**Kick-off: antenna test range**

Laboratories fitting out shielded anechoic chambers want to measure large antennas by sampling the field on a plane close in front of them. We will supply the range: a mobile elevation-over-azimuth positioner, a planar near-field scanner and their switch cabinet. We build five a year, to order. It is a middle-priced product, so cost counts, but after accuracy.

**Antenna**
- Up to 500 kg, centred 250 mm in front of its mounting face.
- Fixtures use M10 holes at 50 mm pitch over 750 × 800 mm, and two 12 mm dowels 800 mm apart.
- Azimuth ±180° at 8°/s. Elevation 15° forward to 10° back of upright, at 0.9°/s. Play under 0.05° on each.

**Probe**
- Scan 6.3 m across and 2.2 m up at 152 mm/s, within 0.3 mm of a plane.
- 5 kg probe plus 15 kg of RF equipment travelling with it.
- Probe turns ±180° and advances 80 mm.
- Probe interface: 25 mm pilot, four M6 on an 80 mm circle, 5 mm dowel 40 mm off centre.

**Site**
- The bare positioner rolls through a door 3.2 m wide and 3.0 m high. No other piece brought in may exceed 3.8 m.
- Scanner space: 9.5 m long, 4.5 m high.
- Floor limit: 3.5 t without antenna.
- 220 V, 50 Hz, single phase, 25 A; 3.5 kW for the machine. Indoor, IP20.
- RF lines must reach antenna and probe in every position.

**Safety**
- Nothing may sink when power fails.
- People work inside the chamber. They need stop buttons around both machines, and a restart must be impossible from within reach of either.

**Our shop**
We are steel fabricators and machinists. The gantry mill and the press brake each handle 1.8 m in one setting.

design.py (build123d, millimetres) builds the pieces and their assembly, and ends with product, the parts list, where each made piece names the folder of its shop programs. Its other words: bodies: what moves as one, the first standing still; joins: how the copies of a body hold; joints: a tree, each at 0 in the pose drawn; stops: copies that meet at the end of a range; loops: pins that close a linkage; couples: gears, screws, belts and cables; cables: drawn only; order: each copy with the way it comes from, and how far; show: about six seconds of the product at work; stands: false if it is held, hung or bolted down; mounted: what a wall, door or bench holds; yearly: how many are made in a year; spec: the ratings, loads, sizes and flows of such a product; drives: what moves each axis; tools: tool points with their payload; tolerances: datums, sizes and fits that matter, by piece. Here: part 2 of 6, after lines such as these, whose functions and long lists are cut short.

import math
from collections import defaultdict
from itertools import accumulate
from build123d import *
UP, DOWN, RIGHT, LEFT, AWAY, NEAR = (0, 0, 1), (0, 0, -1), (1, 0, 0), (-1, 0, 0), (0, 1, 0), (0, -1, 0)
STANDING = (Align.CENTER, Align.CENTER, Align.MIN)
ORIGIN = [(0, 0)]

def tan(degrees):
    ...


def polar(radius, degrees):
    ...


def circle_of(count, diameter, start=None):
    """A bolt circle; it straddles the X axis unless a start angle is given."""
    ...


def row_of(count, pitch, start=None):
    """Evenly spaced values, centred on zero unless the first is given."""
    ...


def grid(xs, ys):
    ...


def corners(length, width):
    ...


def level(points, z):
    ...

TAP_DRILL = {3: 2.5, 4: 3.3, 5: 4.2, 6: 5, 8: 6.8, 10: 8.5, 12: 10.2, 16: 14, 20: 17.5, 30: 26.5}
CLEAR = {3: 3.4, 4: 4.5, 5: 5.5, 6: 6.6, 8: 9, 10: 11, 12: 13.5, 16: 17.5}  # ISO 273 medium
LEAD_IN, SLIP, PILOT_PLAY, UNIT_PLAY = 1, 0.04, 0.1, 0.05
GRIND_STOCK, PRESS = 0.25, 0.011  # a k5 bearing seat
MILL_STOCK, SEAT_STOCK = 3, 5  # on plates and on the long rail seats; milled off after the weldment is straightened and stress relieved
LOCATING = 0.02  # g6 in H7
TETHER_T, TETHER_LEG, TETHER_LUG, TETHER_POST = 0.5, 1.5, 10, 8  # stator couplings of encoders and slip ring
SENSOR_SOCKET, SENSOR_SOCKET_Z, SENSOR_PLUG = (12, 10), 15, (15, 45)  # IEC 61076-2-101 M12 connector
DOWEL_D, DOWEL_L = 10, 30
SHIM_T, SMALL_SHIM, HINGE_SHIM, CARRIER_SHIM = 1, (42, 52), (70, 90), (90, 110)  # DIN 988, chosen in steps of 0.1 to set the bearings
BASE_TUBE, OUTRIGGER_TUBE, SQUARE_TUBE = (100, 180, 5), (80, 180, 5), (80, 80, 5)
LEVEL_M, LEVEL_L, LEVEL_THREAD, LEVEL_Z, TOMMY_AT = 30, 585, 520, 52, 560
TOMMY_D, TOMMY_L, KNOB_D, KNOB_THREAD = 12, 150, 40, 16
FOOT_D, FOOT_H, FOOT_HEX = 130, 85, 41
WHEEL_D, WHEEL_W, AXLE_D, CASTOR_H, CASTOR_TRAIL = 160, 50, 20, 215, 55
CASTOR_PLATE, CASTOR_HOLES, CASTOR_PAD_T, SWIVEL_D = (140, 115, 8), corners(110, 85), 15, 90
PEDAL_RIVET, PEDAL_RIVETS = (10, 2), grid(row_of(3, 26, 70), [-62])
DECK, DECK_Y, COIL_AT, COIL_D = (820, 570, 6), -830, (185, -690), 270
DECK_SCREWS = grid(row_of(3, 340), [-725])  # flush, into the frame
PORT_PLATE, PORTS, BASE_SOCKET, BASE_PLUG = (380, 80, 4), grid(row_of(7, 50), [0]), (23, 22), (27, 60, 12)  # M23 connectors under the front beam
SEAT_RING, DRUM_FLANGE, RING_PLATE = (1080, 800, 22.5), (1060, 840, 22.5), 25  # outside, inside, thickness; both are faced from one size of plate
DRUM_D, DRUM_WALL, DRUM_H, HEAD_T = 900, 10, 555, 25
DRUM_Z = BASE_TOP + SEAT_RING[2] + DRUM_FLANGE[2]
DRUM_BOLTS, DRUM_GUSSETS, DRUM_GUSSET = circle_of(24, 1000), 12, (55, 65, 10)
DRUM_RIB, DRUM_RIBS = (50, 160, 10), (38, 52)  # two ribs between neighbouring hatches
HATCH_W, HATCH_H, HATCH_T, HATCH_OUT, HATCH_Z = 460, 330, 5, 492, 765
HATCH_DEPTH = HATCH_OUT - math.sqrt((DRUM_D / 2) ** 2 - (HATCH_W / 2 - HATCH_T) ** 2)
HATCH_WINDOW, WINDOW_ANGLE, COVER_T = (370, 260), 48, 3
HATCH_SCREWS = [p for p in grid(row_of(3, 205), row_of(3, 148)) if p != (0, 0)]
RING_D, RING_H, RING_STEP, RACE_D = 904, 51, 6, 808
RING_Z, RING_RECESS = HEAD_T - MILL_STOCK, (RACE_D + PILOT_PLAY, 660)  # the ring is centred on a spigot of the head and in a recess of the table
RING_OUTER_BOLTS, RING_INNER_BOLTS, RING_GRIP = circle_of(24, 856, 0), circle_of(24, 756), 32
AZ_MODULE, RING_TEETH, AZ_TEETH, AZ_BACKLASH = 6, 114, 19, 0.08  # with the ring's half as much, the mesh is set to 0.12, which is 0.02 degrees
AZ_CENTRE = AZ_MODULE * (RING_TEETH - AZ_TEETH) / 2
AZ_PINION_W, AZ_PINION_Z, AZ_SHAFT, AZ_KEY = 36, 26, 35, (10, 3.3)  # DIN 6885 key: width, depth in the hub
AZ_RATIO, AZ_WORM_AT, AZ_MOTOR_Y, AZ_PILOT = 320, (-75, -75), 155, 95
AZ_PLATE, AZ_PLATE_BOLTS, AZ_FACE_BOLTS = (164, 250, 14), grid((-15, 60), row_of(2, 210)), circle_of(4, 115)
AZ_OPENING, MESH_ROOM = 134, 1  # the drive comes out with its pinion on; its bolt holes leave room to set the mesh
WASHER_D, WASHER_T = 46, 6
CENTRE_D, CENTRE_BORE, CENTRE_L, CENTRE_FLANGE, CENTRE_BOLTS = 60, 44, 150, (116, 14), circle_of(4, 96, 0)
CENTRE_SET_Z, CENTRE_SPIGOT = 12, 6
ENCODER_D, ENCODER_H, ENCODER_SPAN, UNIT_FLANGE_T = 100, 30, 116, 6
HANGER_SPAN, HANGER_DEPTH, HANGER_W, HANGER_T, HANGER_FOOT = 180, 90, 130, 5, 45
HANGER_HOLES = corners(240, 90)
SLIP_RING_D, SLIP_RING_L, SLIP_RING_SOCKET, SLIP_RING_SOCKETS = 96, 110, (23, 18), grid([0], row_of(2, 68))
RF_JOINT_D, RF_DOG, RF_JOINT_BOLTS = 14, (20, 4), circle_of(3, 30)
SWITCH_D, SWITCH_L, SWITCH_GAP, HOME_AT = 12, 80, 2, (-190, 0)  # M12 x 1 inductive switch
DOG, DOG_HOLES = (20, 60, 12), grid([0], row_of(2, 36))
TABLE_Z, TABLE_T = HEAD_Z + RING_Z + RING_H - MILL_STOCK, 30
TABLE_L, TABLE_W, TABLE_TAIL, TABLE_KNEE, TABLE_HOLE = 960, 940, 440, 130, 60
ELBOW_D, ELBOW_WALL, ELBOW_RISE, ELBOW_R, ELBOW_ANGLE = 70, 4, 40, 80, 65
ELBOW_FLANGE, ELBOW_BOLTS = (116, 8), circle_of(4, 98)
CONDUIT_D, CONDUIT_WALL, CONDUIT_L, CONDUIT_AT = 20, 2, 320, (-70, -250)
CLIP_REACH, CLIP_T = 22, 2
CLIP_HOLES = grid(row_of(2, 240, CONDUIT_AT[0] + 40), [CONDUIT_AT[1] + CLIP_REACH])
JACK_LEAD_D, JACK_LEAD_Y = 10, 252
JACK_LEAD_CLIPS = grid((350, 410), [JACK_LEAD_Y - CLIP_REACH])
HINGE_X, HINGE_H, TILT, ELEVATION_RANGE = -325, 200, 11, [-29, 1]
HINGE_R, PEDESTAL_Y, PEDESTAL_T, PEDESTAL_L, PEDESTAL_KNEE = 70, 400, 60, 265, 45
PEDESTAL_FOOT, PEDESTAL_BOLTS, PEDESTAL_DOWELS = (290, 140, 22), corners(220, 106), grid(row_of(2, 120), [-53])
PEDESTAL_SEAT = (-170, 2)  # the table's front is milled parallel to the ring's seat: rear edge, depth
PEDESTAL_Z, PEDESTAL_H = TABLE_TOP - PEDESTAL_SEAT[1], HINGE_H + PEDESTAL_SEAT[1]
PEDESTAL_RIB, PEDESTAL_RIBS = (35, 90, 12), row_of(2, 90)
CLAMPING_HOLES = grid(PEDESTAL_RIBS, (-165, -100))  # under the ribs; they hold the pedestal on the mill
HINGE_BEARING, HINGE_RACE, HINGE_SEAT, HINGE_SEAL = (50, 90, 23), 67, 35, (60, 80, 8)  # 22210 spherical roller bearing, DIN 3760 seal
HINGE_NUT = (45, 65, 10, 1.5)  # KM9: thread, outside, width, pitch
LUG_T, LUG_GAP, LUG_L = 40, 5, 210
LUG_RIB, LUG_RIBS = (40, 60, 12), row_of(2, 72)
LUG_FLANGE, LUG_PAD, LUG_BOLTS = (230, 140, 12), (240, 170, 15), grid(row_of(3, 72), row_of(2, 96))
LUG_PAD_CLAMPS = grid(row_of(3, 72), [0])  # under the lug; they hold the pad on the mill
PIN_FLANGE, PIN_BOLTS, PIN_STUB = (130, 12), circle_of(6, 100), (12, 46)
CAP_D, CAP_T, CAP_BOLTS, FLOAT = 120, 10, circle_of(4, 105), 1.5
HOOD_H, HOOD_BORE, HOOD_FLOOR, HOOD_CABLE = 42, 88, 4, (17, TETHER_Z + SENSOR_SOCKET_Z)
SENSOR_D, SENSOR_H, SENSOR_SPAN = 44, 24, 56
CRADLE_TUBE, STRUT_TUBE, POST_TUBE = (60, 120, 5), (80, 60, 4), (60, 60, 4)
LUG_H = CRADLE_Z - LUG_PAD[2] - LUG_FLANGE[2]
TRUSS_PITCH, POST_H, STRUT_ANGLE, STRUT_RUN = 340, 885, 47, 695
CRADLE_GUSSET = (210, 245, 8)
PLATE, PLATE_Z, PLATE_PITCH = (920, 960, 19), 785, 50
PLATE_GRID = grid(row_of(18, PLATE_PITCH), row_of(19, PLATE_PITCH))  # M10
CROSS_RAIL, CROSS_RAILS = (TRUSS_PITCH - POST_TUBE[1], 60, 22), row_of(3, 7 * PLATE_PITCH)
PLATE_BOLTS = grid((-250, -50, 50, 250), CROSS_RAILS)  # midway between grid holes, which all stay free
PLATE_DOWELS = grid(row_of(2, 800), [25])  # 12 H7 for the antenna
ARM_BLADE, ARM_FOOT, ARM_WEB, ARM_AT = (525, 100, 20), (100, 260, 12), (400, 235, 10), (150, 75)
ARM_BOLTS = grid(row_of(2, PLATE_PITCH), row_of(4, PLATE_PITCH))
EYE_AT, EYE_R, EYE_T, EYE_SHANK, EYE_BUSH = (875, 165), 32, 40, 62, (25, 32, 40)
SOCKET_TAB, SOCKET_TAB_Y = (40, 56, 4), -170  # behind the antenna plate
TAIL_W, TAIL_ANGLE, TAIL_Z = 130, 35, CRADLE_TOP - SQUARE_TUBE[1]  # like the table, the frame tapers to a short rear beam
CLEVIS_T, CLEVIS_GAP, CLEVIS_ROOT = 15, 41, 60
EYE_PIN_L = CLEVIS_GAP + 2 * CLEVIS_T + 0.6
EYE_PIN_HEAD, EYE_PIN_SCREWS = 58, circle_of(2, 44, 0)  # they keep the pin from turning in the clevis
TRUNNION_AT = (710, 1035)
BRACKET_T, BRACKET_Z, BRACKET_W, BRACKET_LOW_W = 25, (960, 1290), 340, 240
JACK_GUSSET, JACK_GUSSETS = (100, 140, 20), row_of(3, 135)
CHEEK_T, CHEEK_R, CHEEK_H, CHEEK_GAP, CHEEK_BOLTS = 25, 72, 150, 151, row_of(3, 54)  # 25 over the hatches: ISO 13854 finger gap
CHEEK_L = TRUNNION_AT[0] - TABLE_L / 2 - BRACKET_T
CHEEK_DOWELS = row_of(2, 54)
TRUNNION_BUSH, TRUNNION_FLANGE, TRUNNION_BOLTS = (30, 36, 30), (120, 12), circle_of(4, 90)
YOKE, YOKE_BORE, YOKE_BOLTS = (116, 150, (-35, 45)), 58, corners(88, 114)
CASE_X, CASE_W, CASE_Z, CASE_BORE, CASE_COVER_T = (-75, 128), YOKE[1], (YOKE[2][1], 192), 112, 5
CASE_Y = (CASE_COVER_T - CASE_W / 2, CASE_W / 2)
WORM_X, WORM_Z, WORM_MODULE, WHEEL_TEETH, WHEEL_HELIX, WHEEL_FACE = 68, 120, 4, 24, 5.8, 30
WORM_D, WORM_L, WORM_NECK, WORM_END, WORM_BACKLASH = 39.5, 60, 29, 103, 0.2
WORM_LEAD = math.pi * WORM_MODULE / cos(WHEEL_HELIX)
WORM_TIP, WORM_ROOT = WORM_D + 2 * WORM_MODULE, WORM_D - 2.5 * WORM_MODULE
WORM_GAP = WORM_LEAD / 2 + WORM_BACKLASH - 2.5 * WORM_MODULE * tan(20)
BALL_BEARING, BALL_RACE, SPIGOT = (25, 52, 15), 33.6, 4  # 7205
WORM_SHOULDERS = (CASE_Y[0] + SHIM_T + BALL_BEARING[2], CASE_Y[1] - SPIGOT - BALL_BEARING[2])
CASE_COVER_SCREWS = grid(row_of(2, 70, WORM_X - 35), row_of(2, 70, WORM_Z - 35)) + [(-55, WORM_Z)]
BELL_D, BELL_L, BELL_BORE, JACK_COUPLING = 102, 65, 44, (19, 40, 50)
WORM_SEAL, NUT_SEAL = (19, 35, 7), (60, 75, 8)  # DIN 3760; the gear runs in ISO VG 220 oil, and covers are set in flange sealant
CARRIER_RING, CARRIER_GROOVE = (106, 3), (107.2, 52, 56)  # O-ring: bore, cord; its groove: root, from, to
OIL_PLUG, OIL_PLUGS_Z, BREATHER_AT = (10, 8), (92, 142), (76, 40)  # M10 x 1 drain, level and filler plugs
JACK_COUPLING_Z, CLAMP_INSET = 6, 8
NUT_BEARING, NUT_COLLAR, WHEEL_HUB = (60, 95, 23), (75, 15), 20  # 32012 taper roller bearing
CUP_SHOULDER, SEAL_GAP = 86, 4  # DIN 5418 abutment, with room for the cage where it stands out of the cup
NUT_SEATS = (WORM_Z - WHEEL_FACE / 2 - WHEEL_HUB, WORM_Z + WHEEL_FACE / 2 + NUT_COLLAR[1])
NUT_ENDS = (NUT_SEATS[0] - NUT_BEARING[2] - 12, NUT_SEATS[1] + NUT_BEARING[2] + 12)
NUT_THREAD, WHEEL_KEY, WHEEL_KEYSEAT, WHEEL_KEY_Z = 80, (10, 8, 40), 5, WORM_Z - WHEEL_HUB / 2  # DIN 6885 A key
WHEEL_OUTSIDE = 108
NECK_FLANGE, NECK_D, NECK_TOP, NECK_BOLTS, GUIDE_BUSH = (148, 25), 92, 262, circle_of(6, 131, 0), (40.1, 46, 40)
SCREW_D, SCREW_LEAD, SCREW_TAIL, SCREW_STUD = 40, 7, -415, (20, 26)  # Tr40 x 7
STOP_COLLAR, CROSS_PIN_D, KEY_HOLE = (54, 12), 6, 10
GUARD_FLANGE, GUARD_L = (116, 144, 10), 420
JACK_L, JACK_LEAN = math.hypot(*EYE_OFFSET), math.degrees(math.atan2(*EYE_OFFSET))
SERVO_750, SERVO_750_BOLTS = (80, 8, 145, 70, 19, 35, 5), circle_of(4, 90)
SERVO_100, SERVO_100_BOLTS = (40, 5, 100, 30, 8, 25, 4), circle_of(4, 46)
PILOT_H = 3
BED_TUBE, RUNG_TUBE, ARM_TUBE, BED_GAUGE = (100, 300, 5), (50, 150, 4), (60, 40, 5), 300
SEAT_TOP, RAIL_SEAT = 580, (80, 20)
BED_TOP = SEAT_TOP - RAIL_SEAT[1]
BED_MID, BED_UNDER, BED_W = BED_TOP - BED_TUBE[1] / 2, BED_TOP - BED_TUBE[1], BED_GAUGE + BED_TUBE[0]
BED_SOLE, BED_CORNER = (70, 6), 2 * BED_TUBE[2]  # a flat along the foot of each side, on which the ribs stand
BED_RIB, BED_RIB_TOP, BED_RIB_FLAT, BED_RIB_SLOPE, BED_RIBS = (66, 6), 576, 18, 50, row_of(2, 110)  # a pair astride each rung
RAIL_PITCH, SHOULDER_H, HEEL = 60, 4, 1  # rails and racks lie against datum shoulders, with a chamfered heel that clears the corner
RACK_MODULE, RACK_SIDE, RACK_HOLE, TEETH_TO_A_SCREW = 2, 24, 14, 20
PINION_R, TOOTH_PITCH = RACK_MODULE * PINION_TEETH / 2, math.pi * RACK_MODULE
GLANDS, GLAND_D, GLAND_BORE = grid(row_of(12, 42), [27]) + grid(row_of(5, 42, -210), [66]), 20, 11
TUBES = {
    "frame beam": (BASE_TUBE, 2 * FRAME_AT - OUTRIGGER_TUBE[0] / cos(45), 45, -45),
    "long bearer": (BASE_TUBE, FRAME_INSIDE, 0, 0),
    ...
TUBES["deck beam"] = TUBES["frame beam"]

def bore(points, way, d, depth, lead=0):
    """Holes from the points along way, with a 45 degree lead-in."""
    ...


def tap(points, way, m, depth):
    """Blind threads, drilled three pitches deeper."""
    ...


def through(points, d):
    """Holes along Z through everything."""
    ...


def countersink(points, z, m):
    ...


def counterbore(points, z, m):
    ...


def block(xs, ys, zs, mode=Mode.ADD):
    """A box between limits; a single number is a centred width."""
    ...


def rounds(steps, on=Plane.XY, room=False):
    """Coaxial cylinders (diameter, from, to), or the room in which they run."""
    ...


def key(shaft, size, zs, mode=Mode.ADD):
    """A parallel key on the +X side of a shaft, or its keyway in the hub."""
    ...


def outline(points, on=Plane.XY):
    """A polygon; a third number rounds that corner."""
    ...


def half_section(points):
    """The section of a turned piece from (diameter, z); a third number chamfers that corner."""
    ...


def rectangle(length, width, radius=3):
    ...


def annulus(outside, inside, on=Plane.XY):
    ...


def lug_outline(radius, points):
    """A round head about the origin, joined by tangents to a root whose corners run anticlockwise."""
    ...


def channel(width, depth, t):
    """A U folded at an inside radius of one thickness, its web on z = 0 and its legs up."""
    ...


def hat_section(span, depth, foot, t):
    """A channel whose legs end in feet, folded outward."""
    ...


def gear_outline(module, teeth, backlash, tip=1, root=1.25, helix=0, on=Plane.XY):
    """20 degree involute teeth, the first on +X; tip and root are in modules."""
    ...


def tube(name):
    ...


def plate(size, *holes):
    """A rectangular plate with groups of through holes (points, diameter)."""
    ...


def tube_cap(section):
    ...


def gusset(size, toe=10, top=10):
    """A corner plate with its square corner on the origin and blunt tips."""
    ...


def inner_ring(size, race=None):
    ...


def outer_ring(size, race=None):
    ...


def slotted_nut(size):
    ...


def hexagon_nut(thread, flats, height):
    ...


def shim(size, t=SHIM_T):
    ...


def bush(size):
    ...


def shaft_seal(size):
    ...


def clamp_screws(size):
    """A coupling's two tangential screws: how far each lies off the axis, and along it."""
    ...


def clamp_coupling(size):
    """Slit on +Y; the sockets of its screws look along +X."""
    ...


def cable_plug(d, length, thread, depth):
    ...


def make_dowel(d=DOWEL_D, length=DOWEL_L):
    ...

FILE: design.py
def make_ball_knob():
    with BuildPart() as part:
        with Locations((0, 0, KNOB_THREAD - 1)):
            Sphere(KNOB_D / 2)
        split(bisect_by=Plane.XY)
        split(bisect_by=Plane.XY.offset(KNOB_THREAD + KNOB_D / 2 - 1.3), keep=Keep.BOTTOM)
        bore(level(ORIGIN, 0), UP, TOMMY_D, KNOB_THREAD + 4)
    return part.part


FOOT_PIVOT = [(26, 16, LEVEL_Z), (34, 16, 28)]


def make_levelling_foot():
    with BuildPart() as part:
        revolve(half_section([(0, 0), (FOOT_D, 0, LEAD_IN), (FOOT_D, 7), (FOOT_D / 2, 22), (FOOT_HEX + 3, 36), (0, 36)]), Axis.Z)
        rounds(FOOT_PIVOT, room=True)
    return part.part


def make_foot_socket():
    """Turns in the foot; the levelling screw is driven home on its floor."""
    with BuildPart() as part:
        with BuildSketch(Plane.XY.offset(FOOT_H)):
            RegularPolygon(FOOT_HEX / 2, 6, major_radius=False)
        extrude(amount=LEVEL_Z - 8 - FOOT_H)
        rounds(FOOT_PIVOT)
        bore(level(ORIGIN, FOOT_H), DOWN, LEVEL_M, FOOT_H - LEVEL_Z)
    return part.part


KINGPIN = [(30, -22, -CASTOR_PLATE[2]), (70, -22, -16)]
AXLE = Plane((CASTOR_TRAIL, 0, WHEEL_D / 2 - CASTOR_H), z_dir=AWAY)


def make_castor_plate():
    with BuildPart() as part:
        extrude(rectangle(*CASTOR_PLATE[:2], 10), -CASTOR_PLATE[2])
        through(CASTOR_HOLES, CLEAR[10])
        rounds(KINGPIN)
    return part.part


def make_castor_fork():
    """Swivel head, two legs, axle and brake pedal."""
    axle_z, crown, half = AXLE.origin.Z, -39, WHEEL_W / 2 + 10
    with BuildPart() as part:
        rounds([(SWIVEL_D, crown, -CASTOR_PLATE[2] - UNIT_PLAY)])
        extrude(outline([(-42, crown), (-36, -65), (CASTOR_TRAIL - 14, axle_z - 22, 15), (CASTOR_TRAIL + 24, axle_z - 22, 15), (CASTOR_TRAIL + 32, crown)], Plane.XZ), half, both=True)
        extrude(outline([(80, crown), (135, crown - 4), (165, crown + 2), (165, crown - 6), (142, crown - 16), (136, crown - 48), (80, crown - 36)], Plane.XZ), half, both=True)
        with BuildSketch(Plane.XZ):
            with Locations(*PEDAL_RIVETS):
                Circle(PEDAL_RIVET[0] / 2)
        extrude(amount=half + PEDAL_RIVET[1], both=True)
        block((-50, 170), WHEEL_W + 8, (-CASTOR_H, crown - 8), Mode.SUBTRACT)
        rounds([(AXLE_D, -half, half), (30, WHEEL_W / 2 + 0.5, half + 8), (30, -half - 8, -WHEEL_W / 2 - 0.5)], AXLE)
        rounds(KINGPIN, room=True)
    return part.part


def make_castor_wheel():
    rim, half = WHEEL_D - 24, WHEEL_W / 2
    side = [(AXLE_D + PILOT_PLAY, half), (50, half), (56, 8), (rim - 20, 8), (rim - 14, half), (rim, half)]
    with BuildPart() as part:
        revolve(half_section(side + [(d, -z) for d, z in side[::-1]]), Axis.Z)
    return part.part


def make_castor_tyre():
    rim, half = WHEEL_D - 24, WHEEL_W / 2
    with BuildPart() as part:
        revolve(half_section([(rim, -half), (WHEEL_D, -half, 5), (WHEEL_D, half, 5), (rim, half)]), Axis.Z)
    return part.part


def make_port_plate():
    return plate(PORT_PLATE, (PORTS, GLAND_D + 0.5))


def make_base_socket():
    with BuildPart() as part:
        add(hexagon_nut(8, 27, 5))
        rounds([(GLAND_D, -14, 0), (BASE_SOCKET[0], 0, BASE_SOCKET[1])])
    return part.part


def make_base_plug():
    d, length, depth = BASE_PLUG
    return cable_plug(d, length, BASE_SOCKET[0], depth)


def make_deck_sheet():
    with BuildPart() as part:
        extrude(rectangle(*DECK[:2]), DECK[2])
        countersink([(x, y - DECK_Y) for x, y in DECK_SCREWS], DECK[2], 8)
    return part.part


def make_cable_coil():
    """A spare test cable, coiled flat, with one turn standing up to its plug."""
    lay, radius = 6, COIL_D / 2
    with BuildPart() as part:
        with BuildSketch(Plane.XZ):
            with Locations((radius - 15, 16)):
                Rectangle(30, 20)
                with GridLocations(10, 10, 4, 3):
                    RegularPolygon(lay, 8, major_radius=False, rotation=22.5)
        revolve(axis=Axis.Z)
        with BuildLine(Plane.XZ) as turn:
            ThreePointArc((15 - radius, 20), (20, 105), (radius - 15, 20))
        with BuildSketch(Plane(turn.line @ 0, z_dir=turn.line % 0)):
            Circle(lay)
        sweep(path=turn.line)
        rounds([(28, 0, 70)], Plane((radius - 18, -35, 18), z_dir=NEAR))
    return part.part


# ================================================================ drum
def make_drum_flange():
    with BuildPart() as part:
        extrude(annulus(*DRUM_FLANGE[:2]), DRUM_FLANGE[2])
        through(DRUM_BOLTS, CLEAR[16])
    return part.part


def make_drum_shell():
    """Rolled plate with its seam on +X, midway between two of the four windows."""
    sill = Plane.XY.offset(HATCH_Z - DRUM_Z - HATCH_WINDOW[1] / 2)
    with BuildPart() as part:
        extrude(annulus(DRUM_D, DRUM_D - 2 * DRUM_WALL), DRUM_H)
        for middle in row_of(4, 90, 45):
            extrude(outline([(0, 0), polar(DRUM_D, middle - WINDOW_ANGLE / 2), polar(DRUM_D, middle + WINDOW_ANGLE / 2)], sill), HATCH_WINDOW[1], mode=Mode.SUBTRACT)
    return part.part


def make_drum_head():
    hole = CENTRE_D + 10
    with BuildPart() as part:
        revolve(half_section([(hole, 0), (DRUM_D, 0), (DRUM_D, RING_Z), (RACE_D, RING_Z), (RACE_D, HEAD_T, 0.5), (hole, HEAD_T)]), Axis.Z)
        through(RING_OUTER_BOLTS, 12)
        through([(AZ_CENTRE, 0)], AZ_OPENING)
        through([(AZ_CENTRE + x, y) for x, y in AZ_PLATE_BOLTS], 10)
        through([HOME_AT], SWITCH_D)
        tap(level(circle_of(2, ENCODER_SPAN, 90), 0), UP, 4, 10)
        tap([(y, x, 0) for x, y in HANGER_HOLES], UP, 6, 14)
    return part.part


def make_drum_gusset():
    return gusset(DRUM_GUSSET)


def make_drum_rib():
    return gusset(DRUM_RIB)


def make_hatch_frame():
    with BuildPart() as part:
        extrude(channel(HATCH_W, HATCH_DEPTH, HATCH_T), HATCH_H / 2, both=True)
        extrude(rectangle(*HATCH_WINDOW, 15), HATCH_T, mode=Mode.SUBTRACT)
        through(HATCH_SCREWS, 5)
    return part.part


def make_hatch_lid():
    """Closes a hatch frame above and below, and fits round the shell."""
    half = HATCH_W / 2
    with BuildPart() as part:
        extrude(outline([(-half, 0, 2 * HATCH_T), (half, 0, 2 * HATCH_T), (half, HATCH_DEPTH), (-half, HATCH_DEPTH)]), HATCH_T)
        through([(0, HATCH_OUT)], DRUM_D)
    return part.part


def make_hatch_cover():
    return plate((HATCH_W - 2 * HATCH_T, HATCH_H + HATCH_T, COVER_T), (HATCH_SCREWS, CLEAR[5]))


# ================================================================ azimuth drive
def raceway(play):
    d, middle = RACE_D + play, RING_H / 2
    return [(d, middle - 8 - play), (d + 12, middle - 8 - play), (d + 12, middle + 8 + play), (d, middle + 8 + play)]


def make_slewing_outer_ring():
    top, play = RING_H - RING_STEP, 2 * UNIT_PLAY
    with BuildPart() as part:
        revolve(half_section([(RACE_D + play, 0), *raceway(play), (RACE_D + play, top), (RING_D, top, LEAD_IN), (RING_D, 0, LEAD_IN)]), Axis.Z)
        through(RING_OUTER_BOLTS, CLEAR[12])
        bore(level(RING_OUTER_BOLTS, top), DOWN, 20, top - RING_GRIP)
    return part.part


def make_slewing_inner_ring():
    with BuildPart() as part:
        revolve(half_section([(0, RING_STEP), (RACE_D, RING_STEP), *raceway(0), (RACE_D, RING_H, 0.5), (0, RING_H)]), Axis.Z)
        bore(level(RING_INNER_BOLTS, RING_H), DOWN, 12, 28)
        extrude(gear_outline(AZ_MODULE, RING_TEETH, -AZ_BACKLASH / 2, tip=1.25, root=0.8), RING_H, mode=Mode.SUBTRACT)
    return part.part


def make_azimuth_pinion():
    with BuildPart() as part:
        extrude(gear_outline(AZ_MODULE, AZ_TEETH, AZ_BACKLASH), AZ_PINION_W)
        bore(level(ORIGIN, 0), UP, AZ_SHAFT, AZ_PINION_W, LEAD_IN)
        key(AZ_SHAFT, AZ_KEY, (0, AZ_PINION_W), Mode.SUBTRACT)
    return part.part


def make_end_washer():
    with BuildPart() as part:
        Cylinder(WASHER_D / 2, WASHER_T, align=STANDING)
        countersink(ORIGIN, WASHER_T, 8)
    return part.part


AZ_INPUT_AXIS = Plane((AZ_WORM_AT[0], AZ_MOTOR_Y, AZ_WORM_AT[1]), x_dir=DOWN, z_dir=NEAR)
AZ_INPUT = [(32, 5, AZ_MOTOR_Y + 70), (40, AZ_MOTOR_Y - 35, AZ_MOTOR_Y + 35)]
AZ_OUTPUT = [(46, -125, AZ_PINION_Z), (108, -90, -60)]


def servo_seat(on, servo, bolts):
    """Pilot recess, room for the shaft and threads, in a face that looks along -Z of the plane."""
    _, _, _, pilot, shaft, reach, m = servo
    bore([on.origin], on.z_dir, pilot, PILOT_H + 1)
    bore([on.origin], on.z_dir, shaft + 2, reach + 1)
    bore([on.from_local_coords(p) for p in bolts], on.z_dir, m, 3 * m)


def make_worm_reducer():
    with BuildPart() as part:
        extrude(outline([(-120, -85, 15), (82, -85, 60), (82, 85, 60), (-120, 85, 15)], Plane.XY.offset(-135)), 135 - AZ_PLATE[2])
        rounds([(AZ_PILOT, -AZ_PLATE[2], PILOT_H - AZ_PLATE[2])])
        rounds([(76, 0, 75)], AZ_INPUT_AXIS)
        with Locations(AZ_INPUT_AXIS.location):
            Box(SERVO_750[0], SERVO_750[0], 18, align=STANDING)
        bore(level(AZ_FACE_BOLTS, -AZ_PLATE[2]), DOWN, 8, 14)
        servo_seat(AZ_INPUT_AXIS, SERVO_750, SERVO_750_BOLTS)
        rounds(AZ_INPUT, AZ_INPUT_AXIS, room=True)
        rounds(AZ_OUTPUT, room=True)
    return part.part


def make_reducer_plate():
    return plate(AZ_PLATE, (ORIGIN, AZ_PILOT + 0.6), (AZ_FACE_BOLTS, CLEAR[8]), (AZ_PLATE_BOLTS, CLEAR[10] + MESH_ROOM))


def make_worm_reducer_input():
    with BuildPart() as part:
        rounds(AZ_INPUT, AZ_INPUT_AXIS)
        bore([AZ_INPUT_AXIS.origin], NEAR, SERVO_750[4], SERVO_750[5] + 1)
    return part.part


def make_worm_reducer_output():
    top = AZ_PINION_Z + AZ_PINION_W - 0.5
    with BuildPart() as part:
        rounds([*AZ_OUTPUT, (AZ_SHAFT - LOCATING, AZ_PINION_Z, top)])
        key(AZ_SHAFT, AZ_KEY, (AZ_PINION_Z + 2, top - 2))
        bore(level(ORIGIN, top), DOWN, 8, 20)
    return part.part


def rotor_steps(servo):
    side, _, length, _, shaft, reach, _ = servo
    return [(shaft, 10 - length, reach), (side / 2, -0.55 * length, -15), (0.7 * side, -0.7 * length, -0.65 * length)]


def servo_case(servo, bolts):
    """Flange on z = 0; stator, brake and encoder behind it; a keyed hybrid socket on +X."""
    side, flange, length, pilot, _, _, m = servo
    with BuildPart() as part:
        extrude(rectangle(side, side, side / 16), -0.8 * length)
        with Locations(*level(corners(side, side), -length)):
            Box(side - 2 * bolts[0][0] + 2.2 * m, side - 2 * bolts[0][0] + 2.2 * m, length - flange, align=STANDING, mode=Mode.SUBTRACT)
        rounds([(pilot - PILOT_PLAY, 0, PILOT_H), (0.9 * side, -length, -0.8 * length)])
        rounds([(side / 4 + 4, side / 2, side / 2 + 16)], Plane((0, 0, -0.7 * length), z_dir=RIGHT))
        through(bolts, CLEAR[m])
        rounds(rotor_steps(servo), room=True)
    return part.part


def servo_rotor(servo):
    """Shaft, magnet stack and brake disc."""
    with BuildPart() as part:
        rounds(rotor_steps(servo))
    return part.part


def make_servo():
    return servo_case(SERVO_750, SERVO_750_BOLTS)


def make_servo_rotor():
    return servo_rotor(SERVO_750)


def make_small_servo():
    return servo_case(SERVO_100, SERVO_100_BOLTS)


def make_small_servo_rotor():
    return servo_rotor(SERVO_100)


def make_centre_shaft():
    """Hangs from the table, centred by a spigot in its bore: z runs down from the flange face."""
    (flange, t), spigot = CENTRE_FLANGE, TABLE_HOLE - LOCATING
    with BuildPart() as part:
        revolve(half_section([(CENTRE_BORE, -CENTRE_SPIGOT, LEAD_IN), (spigot, -CENTRE_SPIGOT, LEAD_IN), (spigot, 0), (flange, 0, LEAD_IN), (flange, t, LEAD_IN), (CENTRE_D, t),
                              (CENTRE_D, CENTRE_L, LEAD_IN), (CENTRE_BORE, CENTRE_L, LEAD_IN)]), Axis.Z)
        through(CENTRE_BOLTS, 8)
        bore([(CENTRE_D / 2, 0, CENTRE_L - CENTRE_SET_Z)], LEFT, 6, CENTRE_D / 2)
    return part.part


def hollow_shaft_case(d, height, span, hub):
    """A case that rides on its own hub, with two tapped ears for a tether."""
    with BuildPart() as part:
        rounds([(d, 0, height)])
        block(span + TETHER_LUG, TETHER_LUG, (0, UNIT_FLANGE_T))
        through(circle_of(2, span, 0), 4)
        rounds(hub, room=True)
    return part.part


def sensor_socket(d):
    return Plane((-d / 2, 0, SENSOR_SOCKET_Z), z_dir=LEFT)


def sensor_case(d, height, span, hub):
    with BuildPart() as part:
        add(hollow_shaft_case(d, height, span, hub))
        rounds([(SENSOR_SOCKET[0], -2, SENSOR_SOCKET[1])], sensor_socket(d))
    return part.part


def hollow_hub(steps, d):
    with BuildPart() as part:
        rounds(steps)
        bore(level(ORIGIN, steps[0][1]), UP, d, max(end for _, _, end in steps) - steps[0][1])
    return part.part


ENCODER_HUB = [(CENTRE_D + 12, 0, ENCODER_H + 8), (ENCODER_D - 12, 12, 16)]
SENSOR_HUB = [(PIN_STUB[0] + 8, 0, SENSOR_H + 4), (SENSOR_D - 12, 12, 15)]
SLIP_ROTOR = [(CENTRE_BORE - SLIP, -48, 10), (60, 10, SLIP_RING_L - 12)]
RF_ROTOR = [(RF_JOINT_D, -30, -2), (6, -2, 10), (10, 6, 10)]


def make_azimuth_encoder():
    return sensor_case(ENCODER_D, ENCODER_H, ENCODER_SPAN, ENCODER_HUB)


def make_azimuth_encoder_hub():
    return hollow_hub(ENCODER_HUB, CENTRE_D)


def make_slip_ring_hanger():
    """A top hat: the slip ring's tether stands under z = 0 and the feet bolt to the drum head."""
    with BuildPart() as part:
        extrude(hat_section(HANGER_SPAN, HANGER_DEPTH, HANGER_FOOT, HANGER_T), HANGER_W / 2, both=True)
        through(ORIGIN, CENTRE_BORE + 6)
        through(circle_of(2, ENCODER_SPAN, 0), 4)
        through(HANGER_HOLES, CLEAR[6])
    return part.part


def make_slip_ring():
    with BuildPart() as part:
        add(hollow_shaft_case(SLIP_RING_D, SLIP_RING_L, ENCODER_SPAN, SLIP_ROTOR))
        with Locations(*level(SLIP_RING_SOCKETS, SLIP_RING_L)):
            Cylinder(SLIP_RING_SOCKET[0] / 2, SLIP_RING_SOCKET[1], align=STANDING)  # keyed M23 sockets for power and signals
        through(ORIGIN, RF_DOG[0] + 2)
        bore(level(RF_JOINT_BOLTS, SLIP_RING_L), DOWN, 3, 9)
    return part.part


def make_slip_ring_rotor():
    """A slot across its end drives the rotary joint."""
    end = SLIP_ROTOR[1][2]
    with BuildPart() as part:
        add(hollow_hub(SLIP_ROTOR, RF_JOINT_D + PILOT_PLAY))
        block(RF_DOG[0] + 1, RF_DOG[1] + PILOT_PLAY, (end - 7, end), Mode.SUBTRACT)
    return part.part


def make_rotary_joint():
    with BuildPart() as part:
        rounds([(38, 0, 4), (16, 4, 18), (6.35, 18, 28)])  # SMA socket
        through(RF_JOINT_BOLTS, CLEAR[3])
        rounds(RF_ROTOR, room=True)
    return part.part


def make_rotary_joint_rotor():
    with BuildPart() as part:
        rounds(RF_ROTOR)
        block(*RF_DOG, (-18, -12))
    return part.part


def make_limit_switch():
    """Senses at z = 0; its M12 plug is at the top."""
    with BuildPart() as part:
        revolve(half_section([(0, 0), (SWITCH_D, 0, 0.5), (SWITCH_D, SWITCH_L, 0.5), (0, SWITCH_L)]), Axis.Z)
    return part.part


def make_switch_dog():
    with BuildPart() as part:
        extrude(rectangle(*DOG[:2]), DOG[2])
        countersink(DOG_HOLES, DOG[2], 5)
    return part.part


# ================================================================ table and hinge
def pedestal_holes(points):
    return [(HINGE_X + x, side * (PEDESTAL_Y + y)) for side in (-1, 1) for x, y in points]


def table_blank():
    end, side, tail = TABLE_L / 2, TABLE_W / 2, TABLE_TAIL / 2
    with BuildPart() as part:
        extrude(outline([(-end, -side, 10), (TABLE_KNEE, -side, side), (end, -tail), (end, tail), (TABLE_KNEE, side, side), (-end, side, 10)]), TABLE_T)
        through(ORIGIN, TABLE_HOLE - 2 * MILL_STOCK)
    return part.part


def make_table():
    seat = PEDESTAL_Z - TABLE_Z
    with BuildPart() as part:
        add(table_blank())
        block((-TABLE_L / 2, PEDESTAL_SEAT[0]), TABLE_W, (seat, TABLE_T), Mode.SUBTRACT)
        extrude(annulus(*RING_RECESS), MILL_STOCK, mode=Mode.SUBTRACT)
        bore(level(ORIGIN, 0), UP, TABLE_HOLE, CENTRE_SPIGOT + 1, LEAD_IN)
        through(RING_INNER_BOLTS, CLEAR[12])
        countersink(CENTRE_BOLTS, TABLE_T, 8)
        through(pedestal_holes(PEDESTAL_BOLTS), 12)
        bore(level(pedestal_holes(PEDESTAL_DOWELS), seat), DOWN, DOWEL_D, DOWEL_L / 2 + 1)
        tap(level(CLIP_HOLES + JACK_LEAD_CLIPS + ELBOW_BOLTS, TABLE_T), DOWN, 5, 12)
        tap([(HOME_AT[0] + x, y, 0) for x, y in DOG_HOLES], UP, 5, 12)
    return part.part


def make_cable_elbow():
    with BuildPart() as part:
        with BuildLine(Plane.XZ) as path:
            Line((0, 0), (0, ELBOW_RISE))
            JernArc((0, ELBOW_RISE), (0, 1), ELBOW_R, -ELBOW_ANGLE)
        sweep(annulus(ELBOW_D, ELBOW_D - 2 * ELBOW_WALL), path.line)
        extrude(annulus(ELBOW_FLANGE[0], TABLE_HOLE), ELBOW_FLANGE[1])
        bore(level(ELBOW_BOLTS, 0), UP, CLEAR[5], ELBOW_FLANGE[1])
    return part.part


def make_conduit():
    with BuildPart() as part:
        extrude(annulus(CONDUIT_D, CONDUIT_D - 2 * CONDUIT_WALL), CONDUIT_L)
    return part.part


def make_conduit_bush():
    inside = CONDUIT_D - 2 * CONDUIT_WALL
    with BuildPart() as part:
        revolve(half_section([(inside - 3, -8), (inside - 1, -8), (inside + 0.5, -4), (inside, -4), (inside, 0), (CONDUIT_D, 0), (CONDUIT_D, 3, 1), (inside - 3, 3, 1)]), Axis.Z)
    return part.part


def clip(d):
    r = d / 2
    with BuildPart() as part:
        with BuildSketch(Plane.YZ):
            with Locations((-CLIP_REACH, r)):
                add(annulus(d + 2 * CLIP_T, d))
            Rectangle(4 * CLIP_REACH, 2 * r, mode=Mode.SUBTRACT)
            add(outline([(r - CLIP_REACH, r), (r - CLIP_REACH, 0), (8, 0), (8, CLIP_T), (r + CLIP_T - CLIP_REACH, CLIP_T), (r + CLIP_T - CLIP_REACH, r)]))
        extrude(amount=8, both=True)
        through(ORIGIN, CLEAR[5])
    return part.part


def make_conduit_clip():
    return clip(CONDUIT_D)


def make_cable_clip():
    return clip(JACK_LEAD_D)


def make_pedestal_foot():
    return plate(PEDESTAL_FOOT, (PEDESTAL_BOLTS, CLEAR[12]), (PEDESTAL_DOWELS, DOWEL_D))


def make_pedestal():
    """About the hinge axis; z runs outward from the inner face."""
    half, sole = PEDESTAL_L / 2, PEDESTAL_FOOT[2] - PEDESTAL_H
    with BuildPart() as part:
        extrude(lug_outline(HINGE_R, [(-half, sole + PEDESTAL_KNEE), (-half, sole), (half, sole), (half, sole + PEDESTAL_KNEE)]), PEDESTAL_T)
        bore(level(ORIGIN, 0), UP, HINGE_SEAL[1], PEDESTAL_T, LEAD_IN)
        bore(level(ORIGIN, PEDESTAL_T), DOWN, HINGE_BEARING[1], HINGE_SEAT + FLOAT, LEAD_IN)
        tap(level(CAP_BOLTS, PEDESTAL_T), DOWN, 6, 18)
        through(CLAMPING_HOLES, CLEAR[6])
    return part.part


def make_pedestal_rib():
    return gusset(PEDESTAL_RIB)


def make_hinge_lug():
    half, knee = LUG_L / 2, LUG_H - 25
    with BuildPart() as part:
        extrude(lug_outline(HINGE_R, [(half, knee), (half, LUG_H), (-half, LUG_H), (-half, knee)]), LUG_T)
        bore(level(ORIGIN, 0), UP, HINGE_SEAL[0], LUG_T, LEAD_IN)
        through(PIN_BOLTS, 10)
    return part.part


def make_lug_rib():
    return gusset(LUG_RIB)


def make_lug_flange():
    return plate(LUG_FLANGE, (LUG_BOLTS, CLEAR[12]))


PIN_SHOULDER = LUG_T + LUG_GAP + PEDESTAL_T - HINGE_SEAT
PIN_THREAD = (PIN_SHOULDER + HINGE_BEARING[2] + 2, PIN_SHOULDER + HINGE_SEAT)


def make_hinge_pin():
    """z runs outward from the face that bolts to the lug."""
    (flange, t), shank, journal, thread, (stub, stub_l) = PIN_FLANGE, HINGE_SEAL[0] - SLIP, HINGE_BEARING[0], HINGE_NUT[0], PIN_STUB
    start, end = PIN_THREAD
    with BuildPart() as part:
        revolve(half_section([(0, -t), (flange, -t, LEAD_IN), (flange, 0, LEAD_IN), (shank, 0), (shank, PIN_SHOULDER, LEAD_IN), (journal, PIN_SHOULDER),
                              (journal, start - 3, LEAD_IN), (thread - 2.4, start - 3), (thread - 2.4, start), (thread, start), (thread, end, LEAD_IN),
                              (stub, end), (stub, end + stub_l, 0.5), (0, end + stub_l)]), Axis.Z)
        through(PIN_BOLTS, CLEAR[10])
    return part.part


def make_hinge_bearing_inner():
    return inner_ring(HINGE_BEARING, HINGE_RACE)


def make_hinge_bearing_outer():
    return outer_ring(HINGE_BEARING, HINGE_RACE)


def make_hinge_seal():
    return shaft_seal(HINGE_SEAL)


def make_hinge_locknut():
    return slotted_nut(HINGE_NUT)


def make_hinge_shim():
    return shim(HINGE_SHIM, FLOAT)


def make_hinge_cap():
    """Leaves its bearing free to float both ways; a shim on each side makes the near one the locating bearing."""
    spigot, reach, inside = HINGE_BEARING[1] - PILOT_PLAY, HINGE_BEARING[2] - HINGE_SEAT + FLOAT, HINGE_BEARING[1] - 12
    hole = SENSOR_HUB[0][0] + 4
    with BuildPart() as part:
        revolve(half_section([(hole, 2), (inside, 2), (inside, reach), (spigot, reach, LEAD_IN), (spigot, 0), (CAP_D, 0), (CAP_D, CAP_T), (hole, CAP_T)]), Axis.Z)
        through(CAP_BOLTS, CLEAR[6])
        through(circle_of(2, SENSOR_SPAN, 0), 4)
    return part.part


def make_hinge_hood():
    with BuildPart() as part:
        revolve(half_section([(HOOD_BORE, 0, 0.5), (CAP_D, 0), (CAP_D, HOOD_H, LEAD_IN), (0, HOOD_H), (0, HOOD_H - HOOD_FLOOR), (HOOD_BORE, HOOD_H - HOOD_FLOOR)]), Axis.Z)
        counterbore(CAP_BOLTS, HOOD_H, 6)
        bore([(0, -CAP_D / 2, HOOD_CABLE[1])], AWAY, HOOD_CABLE[0], CAP_D / 2)
    return part.part


def make_hinge_sensor():
    return sensor_case(SENSOR_D, SENSOR_H, SENSOR_SPAN, SENSOR_HUB)


def make_hinge_sensor_hub():
    return hollow_hub(SENSOR_HUB, PIN_STUB[0])


# ================================================================ cradle
def make_cradle_side():
    return tube("cradle side")


def make_cradle_end():
    return tube("cradle end")


def make_cradle_joist():
    return tube("cradle joist")


def make_cradle_tail():
    return tube("cradle tail")


def make_cradle_rear_beam():
    return tube("cradle rear beam")


def make_cradle_post():
    return tube("cradle post")


def make_cradle_sill():
    return tube("cradle sill")


def make_cradle_strut():
    return tube("cradle strut")


def make_cradle_rail():
    with BuildPart() as part:
        Box(*CROSS_RAIL, align=STANDING)
        through([(x - TRUSS_PITCH / 2, 0) for x, y in PLATE_BOLTS if x > 0 and y == 0], 10)
    return part.part


def make_post_cap():
    return tube_cap(POST_TUBE)


def make_sill_cap():
    return tube_cap(STRUT_TUBE)


def make_cradle_gusset():
    return gusset(CRADLE_GUSSET, toe=35, top=15)

def make_lug_pad():
    return plate(LUG_PAD, (LUG_BOLTS, 12), (LUG_PAD_CLAMPS, CLEAR[12]))


def make_clevis_plate():
    """A short lug under the rear beam."""
    half, root = CLEVIS_ROOT / 2, TAIL_Z - EYE_AT[1]
    with BuildPart() as part:
        extrude(lug_outline(EYE_R, [(half, root), (-half, root)]), CLEVIS_T)
        through(ORIGIN, EYE_BUSH[0])
        through(EYE_PIN_SCREWS, 5)
    return part.part


def make_antenna_plate():
    with BuildPart() as part:
        extrude(rectangle(*PLATE[:2]), PLATE[2])
        countersink(PLATE_BOLTS, PLATE[2], 10)
        through(PLATE_DOWELS, 12)
        through(PLATE_GRID, 10)
    return part.part


def make_socket_tab():
    return plate(SOCKET_TAB, (ORIGIN, GLAND_D + 0.5))


def make_arm_foot():
    return plate(ARM_FOOT, (ARM_BOLTS, CLEAR[10]))


def make_arm_blade():
    return plate(ARM_BLADE)


def make_arm_web():
    return gusset(ARM_WEB, toe=4, top=4)


# ================================================================ screw jack
CHEEK_HOLES, CHEEK_PINS = (grid(row_of(2, CHEEK_GAP + CHEEK_T), [TRUNNION_AT[1] + z for z in row]) for row in (CHEEK_BOLTS, CHEEK_DOWELS))


def make_jack_bracket():
    """y is the height above the floor."""
    (low, high), wide, narrow = BRACKET_Z, BRACKET_W / 2, BRACKET_LOW_W / 2
    side = [(narrow, low, 5), (narrow, TABLE_Z, 12), (wide, TABLE_Z, 5), (wide, high, 5)]
    with BuildPart() as part:
        extrude(outline(side + [(-x, y, r) for x, y, r in side[::-1]]), BRACKET_T)
        through(CHEEK_HOLES, CLEAR[12])
        through(CHEEK_PINS, DOWEL_D)
    return part.part


def make_jack_gusset():
    return gusset(JACK_GUSSET, toe=55, top=30)


def cheek_blank(length):
    with BuildPart() as part:
        extrude(lug_outline(CHEEK_R, [(-length, CHEEK_H / 2), (-length, -CHEEK_H / 2)]), CHEEK_T)
    return part.part


def make_jack_cheek():
    with BuildPart() as part:
        add(cheek_blank(CHEEK_L))
        bore(level(ORIGIN, 0), UP, TRUNNION_BUSH[0], CHEEK_T, LEAD_IN)
        bore(level(ORIGIN, CHEEK_T), DOWN, TRUNNION_BUSH[0], LEAD_IN, LEAD_IN)
        through(TRUNNION_BOLTS, 8)
        tap([(-CHEEK_L, y, CHEEK_T / 2) for y in CHEEK_BOLTS], RIGHT, 12, 30)
        bore([(-CHEEK_L, y, CHEEK_T / 2) for y in CHEEK_DOWELS], RIGHT, DOWEL_D, DOWEL_L / 2 + 1)
    return part.part


def make_trunnion_pin():
    (flange, t), d, length = TRUNNION_FLANGE, TRUNNION_BUSH[0] - SLIP, CHEEK_T + TRUNNION_BUSH[2] - 1
    with BuildPart() as part:
        revolve(half_section([(0, -length), (d, -length, LEAD_IN), (d, 0), (flange, 0), (flange, t, 2), (0, t)]), Axis.Z)
        countersink(TRUNNION_BOLTS, t, 8)
    return part.part


def make_trunnion_bush():
    return bush(TRUNNION_BUSH)


def make_jack_yoke():
    with BuildPart() as part:
        block(*YOKE)
        through(ORIGIN, YOKE_BORE)
        through(YOKE_BOLTS, CLEAR[10])
        for side in (-1, 1):
            bore([(0, side * YOKE[1] / 2, 0)], (0, -side, 0), TRUNNION_BUSH[1], YOKE[1] / 2, LEAD_IN)
    return part.part


def make_jack_case():
    (low, high), (near, half) = CASE_Z, CASE_Y
    with BuildPart() as part:
        block(CASE_X, CASE_Y, CASE_Z)
        bore(level(ORIGIN, high), DOWN, CASE_BORE, high - low, LEAD_IN)
        bore(level(ORIGIN, low), UP, CASE_BORE, LEAD_IN, LEAD_IN)
        bore([(WORM_X, near, WORM_Z)], AWAY, BALL_BEARING[1], CASE_W, LEAD_IN)
        bore([(WORM_X, half, WORM_Z)], NEAR, BALL_BEARING[1], LEAD_IN, LEAD_IN)
        tap(level(NECK_BOLTS, high), DOWN, 8, 22)
        tap(level(YOKE_BOLTS, low), UP, 10, 24)
        tap([(x, near, z) for x, z in CASE_COVER_SCREWS], AWAY, 5, 13)
        tap([(WORM_X + x, half, WORM_Z + z) for x, z in SERVO_750_BOLTS], NEAR, 5, 10)
        bore([(0, half, z) for z in OIL_PLUGS_Z], NEAR, OIL_PLUG[0], half)
        for d, depth in ((OIL_PLUG[0], 2 * OIL_PLUG[1]), (OIL_PLUG[0] - 1, high - WORM_Z)):
            bore([(*BREATHER_AT, high)], DOWN, d, depth)
    return part.part


def make_jack_cover():
    """The whole near side of the case; it holds the worm's bearing and shim in their bore."""
    with BuildPart() as part:
        extrude(Pos(sum(CASE_X) / 2, sum(CASE_Z) / 2) * rectangle(*(b - a - 1 for a, b in (CASE_X, CASE_Z)), 2), CASE_COVER_T)
        countersink(CASE_COVER_SCREWS, CASE_COVER_T, 5)
    return part.part


def make_grease_nipple():
    with BuildPart() as part:
        add(hexagon_nut(2, 7, 3))
        revolve(half_section([(2, -6), (6, -6, 0.5), (6, 3), (4.5, 6), (6.5, 8), (4.5, 10.5), (2, 10.5)]), Axis.Z)
    return part.part


def make_oil_plug():
    with BuildPart() as part:
        add(hexagon_nut(4, 14, 6))
        rounds([(OIL_PLUG[0], -OIL_PLUG[1], 6)])
    return part.part


def make_breather():
    with BuildPart() as part:
        add(make_oil_plug())
        rounds([(12, 6, 14)])
    return part.part


def make_worm_seal():
    return shaft_seal(WORM_SEAL)


def make_jack_seal():
    return shaft_seal(NUT_SEAL)


def make_carrier_ring():
    inside, cord = CARRIER_RING
    with BuildPart() as part:
        Torus((inside + cord) / 2, cord / 2)
    return part.part


def make_carrier_shim():
    return shim(CARRIER_SHIM)


def make_small_shim():
    return shim(SMALL_SHIM)


def seal_seat(floor, way, hole):
    """From the floor of a nut bearing's seat on, past its seal and the nut's end, to the screw's hole."""
    seat, (lip, seal, width) = NUT_BEARING[1], NUT_SEAL
    front, back, end = (floor + way * z for z in (SEAL_GAP, SEAL_GAP + width, SEAL_GAP + width + 1))
    return [(seat, floor), (CUP_SHOULDER, floor), (CUP_SHOULDER, front), (seal, front, LEAD_IN), (seal, back), (lip + 4, back), (lip + 4, end), (hole, end)]


def carrier_blank():
    outside, seat, top = CASE_BORE - PILOT_PLAY, NUT_BEARING[1], NUT_SEATS[0]
    hole, sole, pilot = SCREW_D + 4, CASE_Z[0] + SHIM_T, CARRIER_SHIM[0] - PILOT_PLAY
    with BuildPart() as part:
        revolve(half_section([(hole, sole - 0.7), (pilot, sole - 0.7), (pilot, sole), (outside, sole, 0.5), (outside, top, LEAD_IN), (seat, top, LEAD_IN),
                              *seal_seat(top - NUT_BEARING[2], -1, hole)]), Axis.Z)
    return part.part


def make_bearing_carrier():
    root, low, high = CARRIER_GROOVE
    with BuildPart() as part:
        add(carrier_blank())
        extrude(annulus(CASE_BORE, root, Plane.XY.offset(low)), high - low, mode=Mode.SUBTRACT)
    return part.part


def make_jack_neck():
    (flange, t), spigot, seat, low, joint = NECK_FLANGE, CASE_BORE - PILOT_PLAY, NUT_BEARING[1], NUT_SEATS[1], CASE_Z[1]
    roof, hole, (_, bush, bush_l) = low + NUT_BEARING[2], SCREW_D + 2, GUIDE_BUSH
    with BuildPart() as part:
        revolve(half_section([(seat, low, LEAD_IN), (spigot, low, LEAD_IN), (spigot, joint), (flange, joint), (flange, joint + t, LEAD_IN), (NECK_D, joint + t),
                              (NECK_D, NECK_TOP, 4), (bush, NECK_TOP, LEAD_IN), (bush, NECK_TOP - bush_l), (hole, NECK_TOP - bush_l),
                              *seal_seat(roof, 1, hole)[::-1]]), Axis.Z)
        through(NECK_BOLTS, CLEAR[8])
        for d, depth in ((6, 10), (TAP_DRILL[6], flange / 2)):  # grease way to the screw
            bore([(0, flange / 2, joint + t / 2)], NEAR, d, depth)
    return part.part


def make_guide_bush():
    return bush(GUIDE_BUSH)


def make_nut_bearing_inner():
    return inner_ring(NUT_BEARING)


def make_nut_bearing_outer():
    return outer_ring(NUT_BEARING)


def wheel_gap(z):
    """The gap that the worm's thread generates on +X of the wheel, at z off the middle plane."""
    worm_r, screw = WORM_D / 2, WORM_LEAD / 2 / math.pi
    first, last = WORM_X - WHEEL_OUTSIDE / 2 - 0.5, math.sqrt((worm_r + 1.2 * WORM_MODULE) ** 2 - z ** 2)

    def flank(u, side, root=False):
        r = math.hypot(u, z)
        along = side * (WORM_LEAD / 4 + WORM_BACKLASH / 2 - (r - worm_r) * tan(20)) + screw * math.atan2(z, u)
        touch = 0 if root else (u - worm_r) / (side * tan(20) * u / r + screw * z / r ** 2)
        return Vector(WORM_X - u, touch).rotate(Axis.Z, math.degrees((along - touch) / (WORM_X - worm_r)))

    left, right = ([flank(u, side) for u in row_of(6, (last - 0.7 - first) / 5, first)] for side in (-1, 1))
    with BuildSketch(Plane.XY.offset(z)) as sketch:
        with BuildLine():
            Spline(*left)
            Polyline(left[-1], flank(last, -1, root=True), flank(last, 1, root=True), right[-1])
            Spline(*right)
            Line(left[0], right[0])
        make_face()
    return sketch.sketch


def make_worm_wheel():
    """Throated right-hand teeth about z = 0, hub below."""
    half, pitch = WHEEL_FACE / 2, 360 / WHEEL_TEETH
    with BuildPart() as gap:
        loft([wheel_gap(z) for z in row_of(5, (WHEEL_FACE + 1) / 4)])
    with BuildPart() as part:
        rounds([(WHEEL_OUTSIDE, -half, half)])
        Torus(WORM_X, WORM_D / 2 - WORM_MODULE, mode=Mode.SUBTRACT)
        with PolarLocations(0, WHEEL_TEETH, pitch / 2):
            add(gap.part, mode=Mode.SUBTRACT)
        rounds([(NUT_COLLAR[0], -half - WHEEL_HUB, -half)])
        bore(level(ORIGIN, half), DOWN, NUT_BEARING[0], WHEEL_FACE + WHEEL_HUB, LEAD_IN)
        key(NUT_BEARING[0], AZ_KEY, (-half - WHEEL_HUB, half), Mode.SUBTRACT)
    return part.part


def worm_blank():
    journal, tail, half, (near, far) = BALL_BEARING[0] + PRESS, JACK_COUPLING[0], WORM_L / 2, WORM_SHOULDERS
    start, end = near - BALL_BEARING[2], far + BALL_BEARING[2]
    with BuildPart() as part:
        revolve(half_section([(0, start), (journal, start, LEAD_IN), (journal, near), (WORM_NECK, near), (WORM_NECK, -half), (WORM_TIP, -half, 3),
                              (WORM_TIP, half, 3), (WORM_NECK, half), (WORM_NECK, far), (journal, far), (journal, end, LEAD_IN), (tail, end),
                              (tail, WORM_END, LEAD_IN), (0, WORM_END)]), Axis.Z)
    return part.part


def make_worm():
    """One right-hand start; a gap faces +X at z = 0."""
    root, rim = WORM_ROOT / 2, WORM_TIP / 2 + 0.5
    mouth = WORM_GAP / 2 + (rim - root) * tan(20)
    blank = worm_blank()
    with BuildPart() as groove:
        with BuildLine() as path:
            Helix(WORM_LEAD, WORM_LEAD, WORM_D / 2)
        sweep(outline([(root, -WORM_GAP / 2), (rim, -mouth), (rim, mouth), (root, WORM_GAP / 2)], Plane.XZ), path.line, is_frenet=True)
    with BuildPart() as part:
        add(blank)
        for z in row_of(6, WORM_LEAD, -3 * WORM_LEAD):
            with Locations((0, 0, z)):
                add(groove.part, mode=Mode.SUBTRACT)
    return part.part


def make_ball_bearing_inner():
    return inner_ring(BALL_BEARING, BALL_RACE)


def make_ball_bearing_outer():
    return outer_ring(BALL_BEARING, BALL_RACE)


def make_motor_bell():
    spigot, pilot, floor = BALL_BEARING[1] - PILOT_PLAY, SERVO_750[3], BELL_L - PILOT_H - 1
    (_, seal, width), web = WORM_SEAL, 1 - SPIGOT
    with BuildPart() as part:
        revolve(half_section([(BELL_BORE, -SPIGOT), (spigot, -SPIGOT, 0.5), (spigot, 0), (BELL_D, 0, LEAD_IN), (BELL_D, BELL_L, LEAD_IN), (pilot, BELL_L, 0.5),
                              (pilot, floor), (BELL_BORE, floor), (BELL_BORE, web + width), (seal, web + width), (seal, web, 0.5), (BELL_BORE, web)]), Axis.Z)
        through(SERVO_750_BOLTS, CLEAR[5])
        bore([(BELL_D / 2, y, JACK_COUPLING_Z + z) for y, z in clamp_screws(JACK_COUPLING)], LEFT, KEY_HOLE, BELL_D / 2)  # in line with the coupling's screws
    return part.part


def make_jack_coupling():
    return clamp_coupling(JACK_COUPLING)


def wheel_key_outline():
    width, _, length = WHEEL_KEY
    with BuildSketch(Plane.YZ.offset(NUT_BEARING[0] / 2 - WHEEL_KEYSEAT)) as sketch:
        with Locations((0, WHEEL_KEY_Z)):
            SlotOverall(length, width, rotation=90)
    return sketch.sketch


def make_wheel_key():
    with BuildPart() as part:
        extrude(wheel_key_outline(), WHEEL_KEY[1])
    return part.part


def make_jack_nut():
    """The jack's nut, with an ISO 2904 Tr40 x 7 thread. Its 0.2 of end play is 0.013 degrees at the hinge, where the encoder reads."""
    (start, end), journal, (collar, t), high = NUT_ENDS, NUT_BEARING[0] + PRESS, NUT_COLLAR, NUT_SEATS[1]
    relief, thread = SCREW_D + 2, end - NUT_THREAD
    with BuildPart() as part:
        revolve(half_section([(relief, start), (journal, start, LEAD_IN), (journal, high - t), (collar, high - t), (collar, high), (journal, high), (journal, end, LEAD_IN),
                              (SCREW_D, end), (SCREW_D, thread), (relief, thread)]), Axis.Z)
        extrude(wheel_key_outline(), WHEEL_KEY[1], mode=Mode.SUBTRACT)
    return part.part


def make_jack_screw():
    shoulder, (stud, stud_l) = JACK_L - EYE_SHANK, SCREW_STUD
    with BuildPart() as part:
        revolve(half_section([(0, SCREW_TAIL), (SCREW_D, SCREW_TAIL, LEAD_IN), (SCREW_D, shoulder, LEAD_IN), (stud, shoulder), (stud, shoulder + stud_l, LEAD_IN), (0, shoulder + stud_l)]), Axis.Z)
        bore(level(ORIGIN, SCREW_TAIL), UP, 12, 26)
        bore([(0, -stud, shoulder + stud_l / 2)], AWAY, CROSS_PIN_D, 2 * stud)
    return part.part


def make_cross_pin():
    return make_dowel(CROSS_PIN_D, EYE_T)


def make_stop_collar():
    with BuildPart() as part:
        extrude(annulus(STOP_COLLAR[0], CLEAR[12]), STOP_COLLAR[1])
    return part.part


def make_jack_eye():
    half = SCREW_D / 2 + 3
    with BuildPart() as part:
        extrude(lug_outline(EYE_R, [(-half, -EYE_SHANK), (half, -EYE_SHANK)]), EYE_T)
        bore(level(ORIGIN, EYE_T), DOWN, EYE_BUSH[1], EYE_T, LEAD_IN)
        tap([(0, -EYE_SHANK, EYE_T / 2)], AWAY, SCREW_STUD[0], SCREW_STUD[1] + 4)
        through([(0, SCREW_STUD[1] / 2 - EYE_SHANK)], CROSS_PIN_D)  # the pin takes the screw's torque
    return part.part


def make_eye_bush():
    return bush(EYE_BUSH)


def make_eye_pin():
    d, length = EYE_BUSH[0] - SLIP, EYE_PIN_L
    with BuildPart() as part:
        revolve(half_section([(0, -WASHER_T), (EYE_PIN_HEAD, -WASHER_T, LEAD_IN), (EYE_PIN_HEAD, 0), (d, 0), (d, length, LEAD_IN), (0, length)]), Axis.Z)
        through(EYE_PIN_SCREWS, CLEAR[5])
        tap(level(ORIGIN, length), DOWN, 8, 18)
    return part.part


def make_guard_flange():
    return plate(GUARD_FLANGE, (ORIGIN, YOKE_BORE + 2), (YOKE_BOLTS, CLEAR[10]))


def make_guard_tube():
    return tube("guard tube")


def make_guard_cap():
    return tube_cap(SQUARE_TUBE)


# ================================================================ scanner bed
def rail_holes(length):
    return row_of(length // RAIL_PITCH, RAIL_PITCH, RAIL_PITCH / 2)


def rack_holes(teeth):
    return [n * TOOTH_PITCH for n in range(TEETH_TO_A_SCREW // 2, teeth, TEETH_TO_A_SCREW)]


def make_bed_beam():
    return tube("bed beam")


def make_short_bed_beam():
    return tube("short bed beam")


def bed_sole(beam):
    with BuildPart() as part:
        block(BED_SOLE[0], (0, TUBES[beam][1]), (0, BED_SOLE[1]))
    return part.part


def make_bed_sole():
    return bed_sole("bed beam")


def make_short_bed_sole():
    return bed_sole("short bed beam")


def make_bed_rib():
    """Stands on the sole with x = 0 on the beam's side; its nose reaches over the beam's corner to the rail seat."""
    (width, t), foot, nose = BED_RIB, BED_UNDER + BED_SOLE[1], (RAIL_SEAT[0] - BED_TUBE[0]) / 2
    top, corner = BED_RIB_TOP - foot, BED_TOP - foot
    knee = top - (width - BED_RIB_FLAT) * tan(BED_RIB_SLOPE)
    with BuildPart() as part:
        extrude(outline([(0, 0), (width, 0), (width, knee, 10), (BED_RIB_FLAT, top, 10), (nose, top), (nose, corner), (0, corner)]), t)
    return part.part


def make_bed_rung():
    return tube("bed rung")
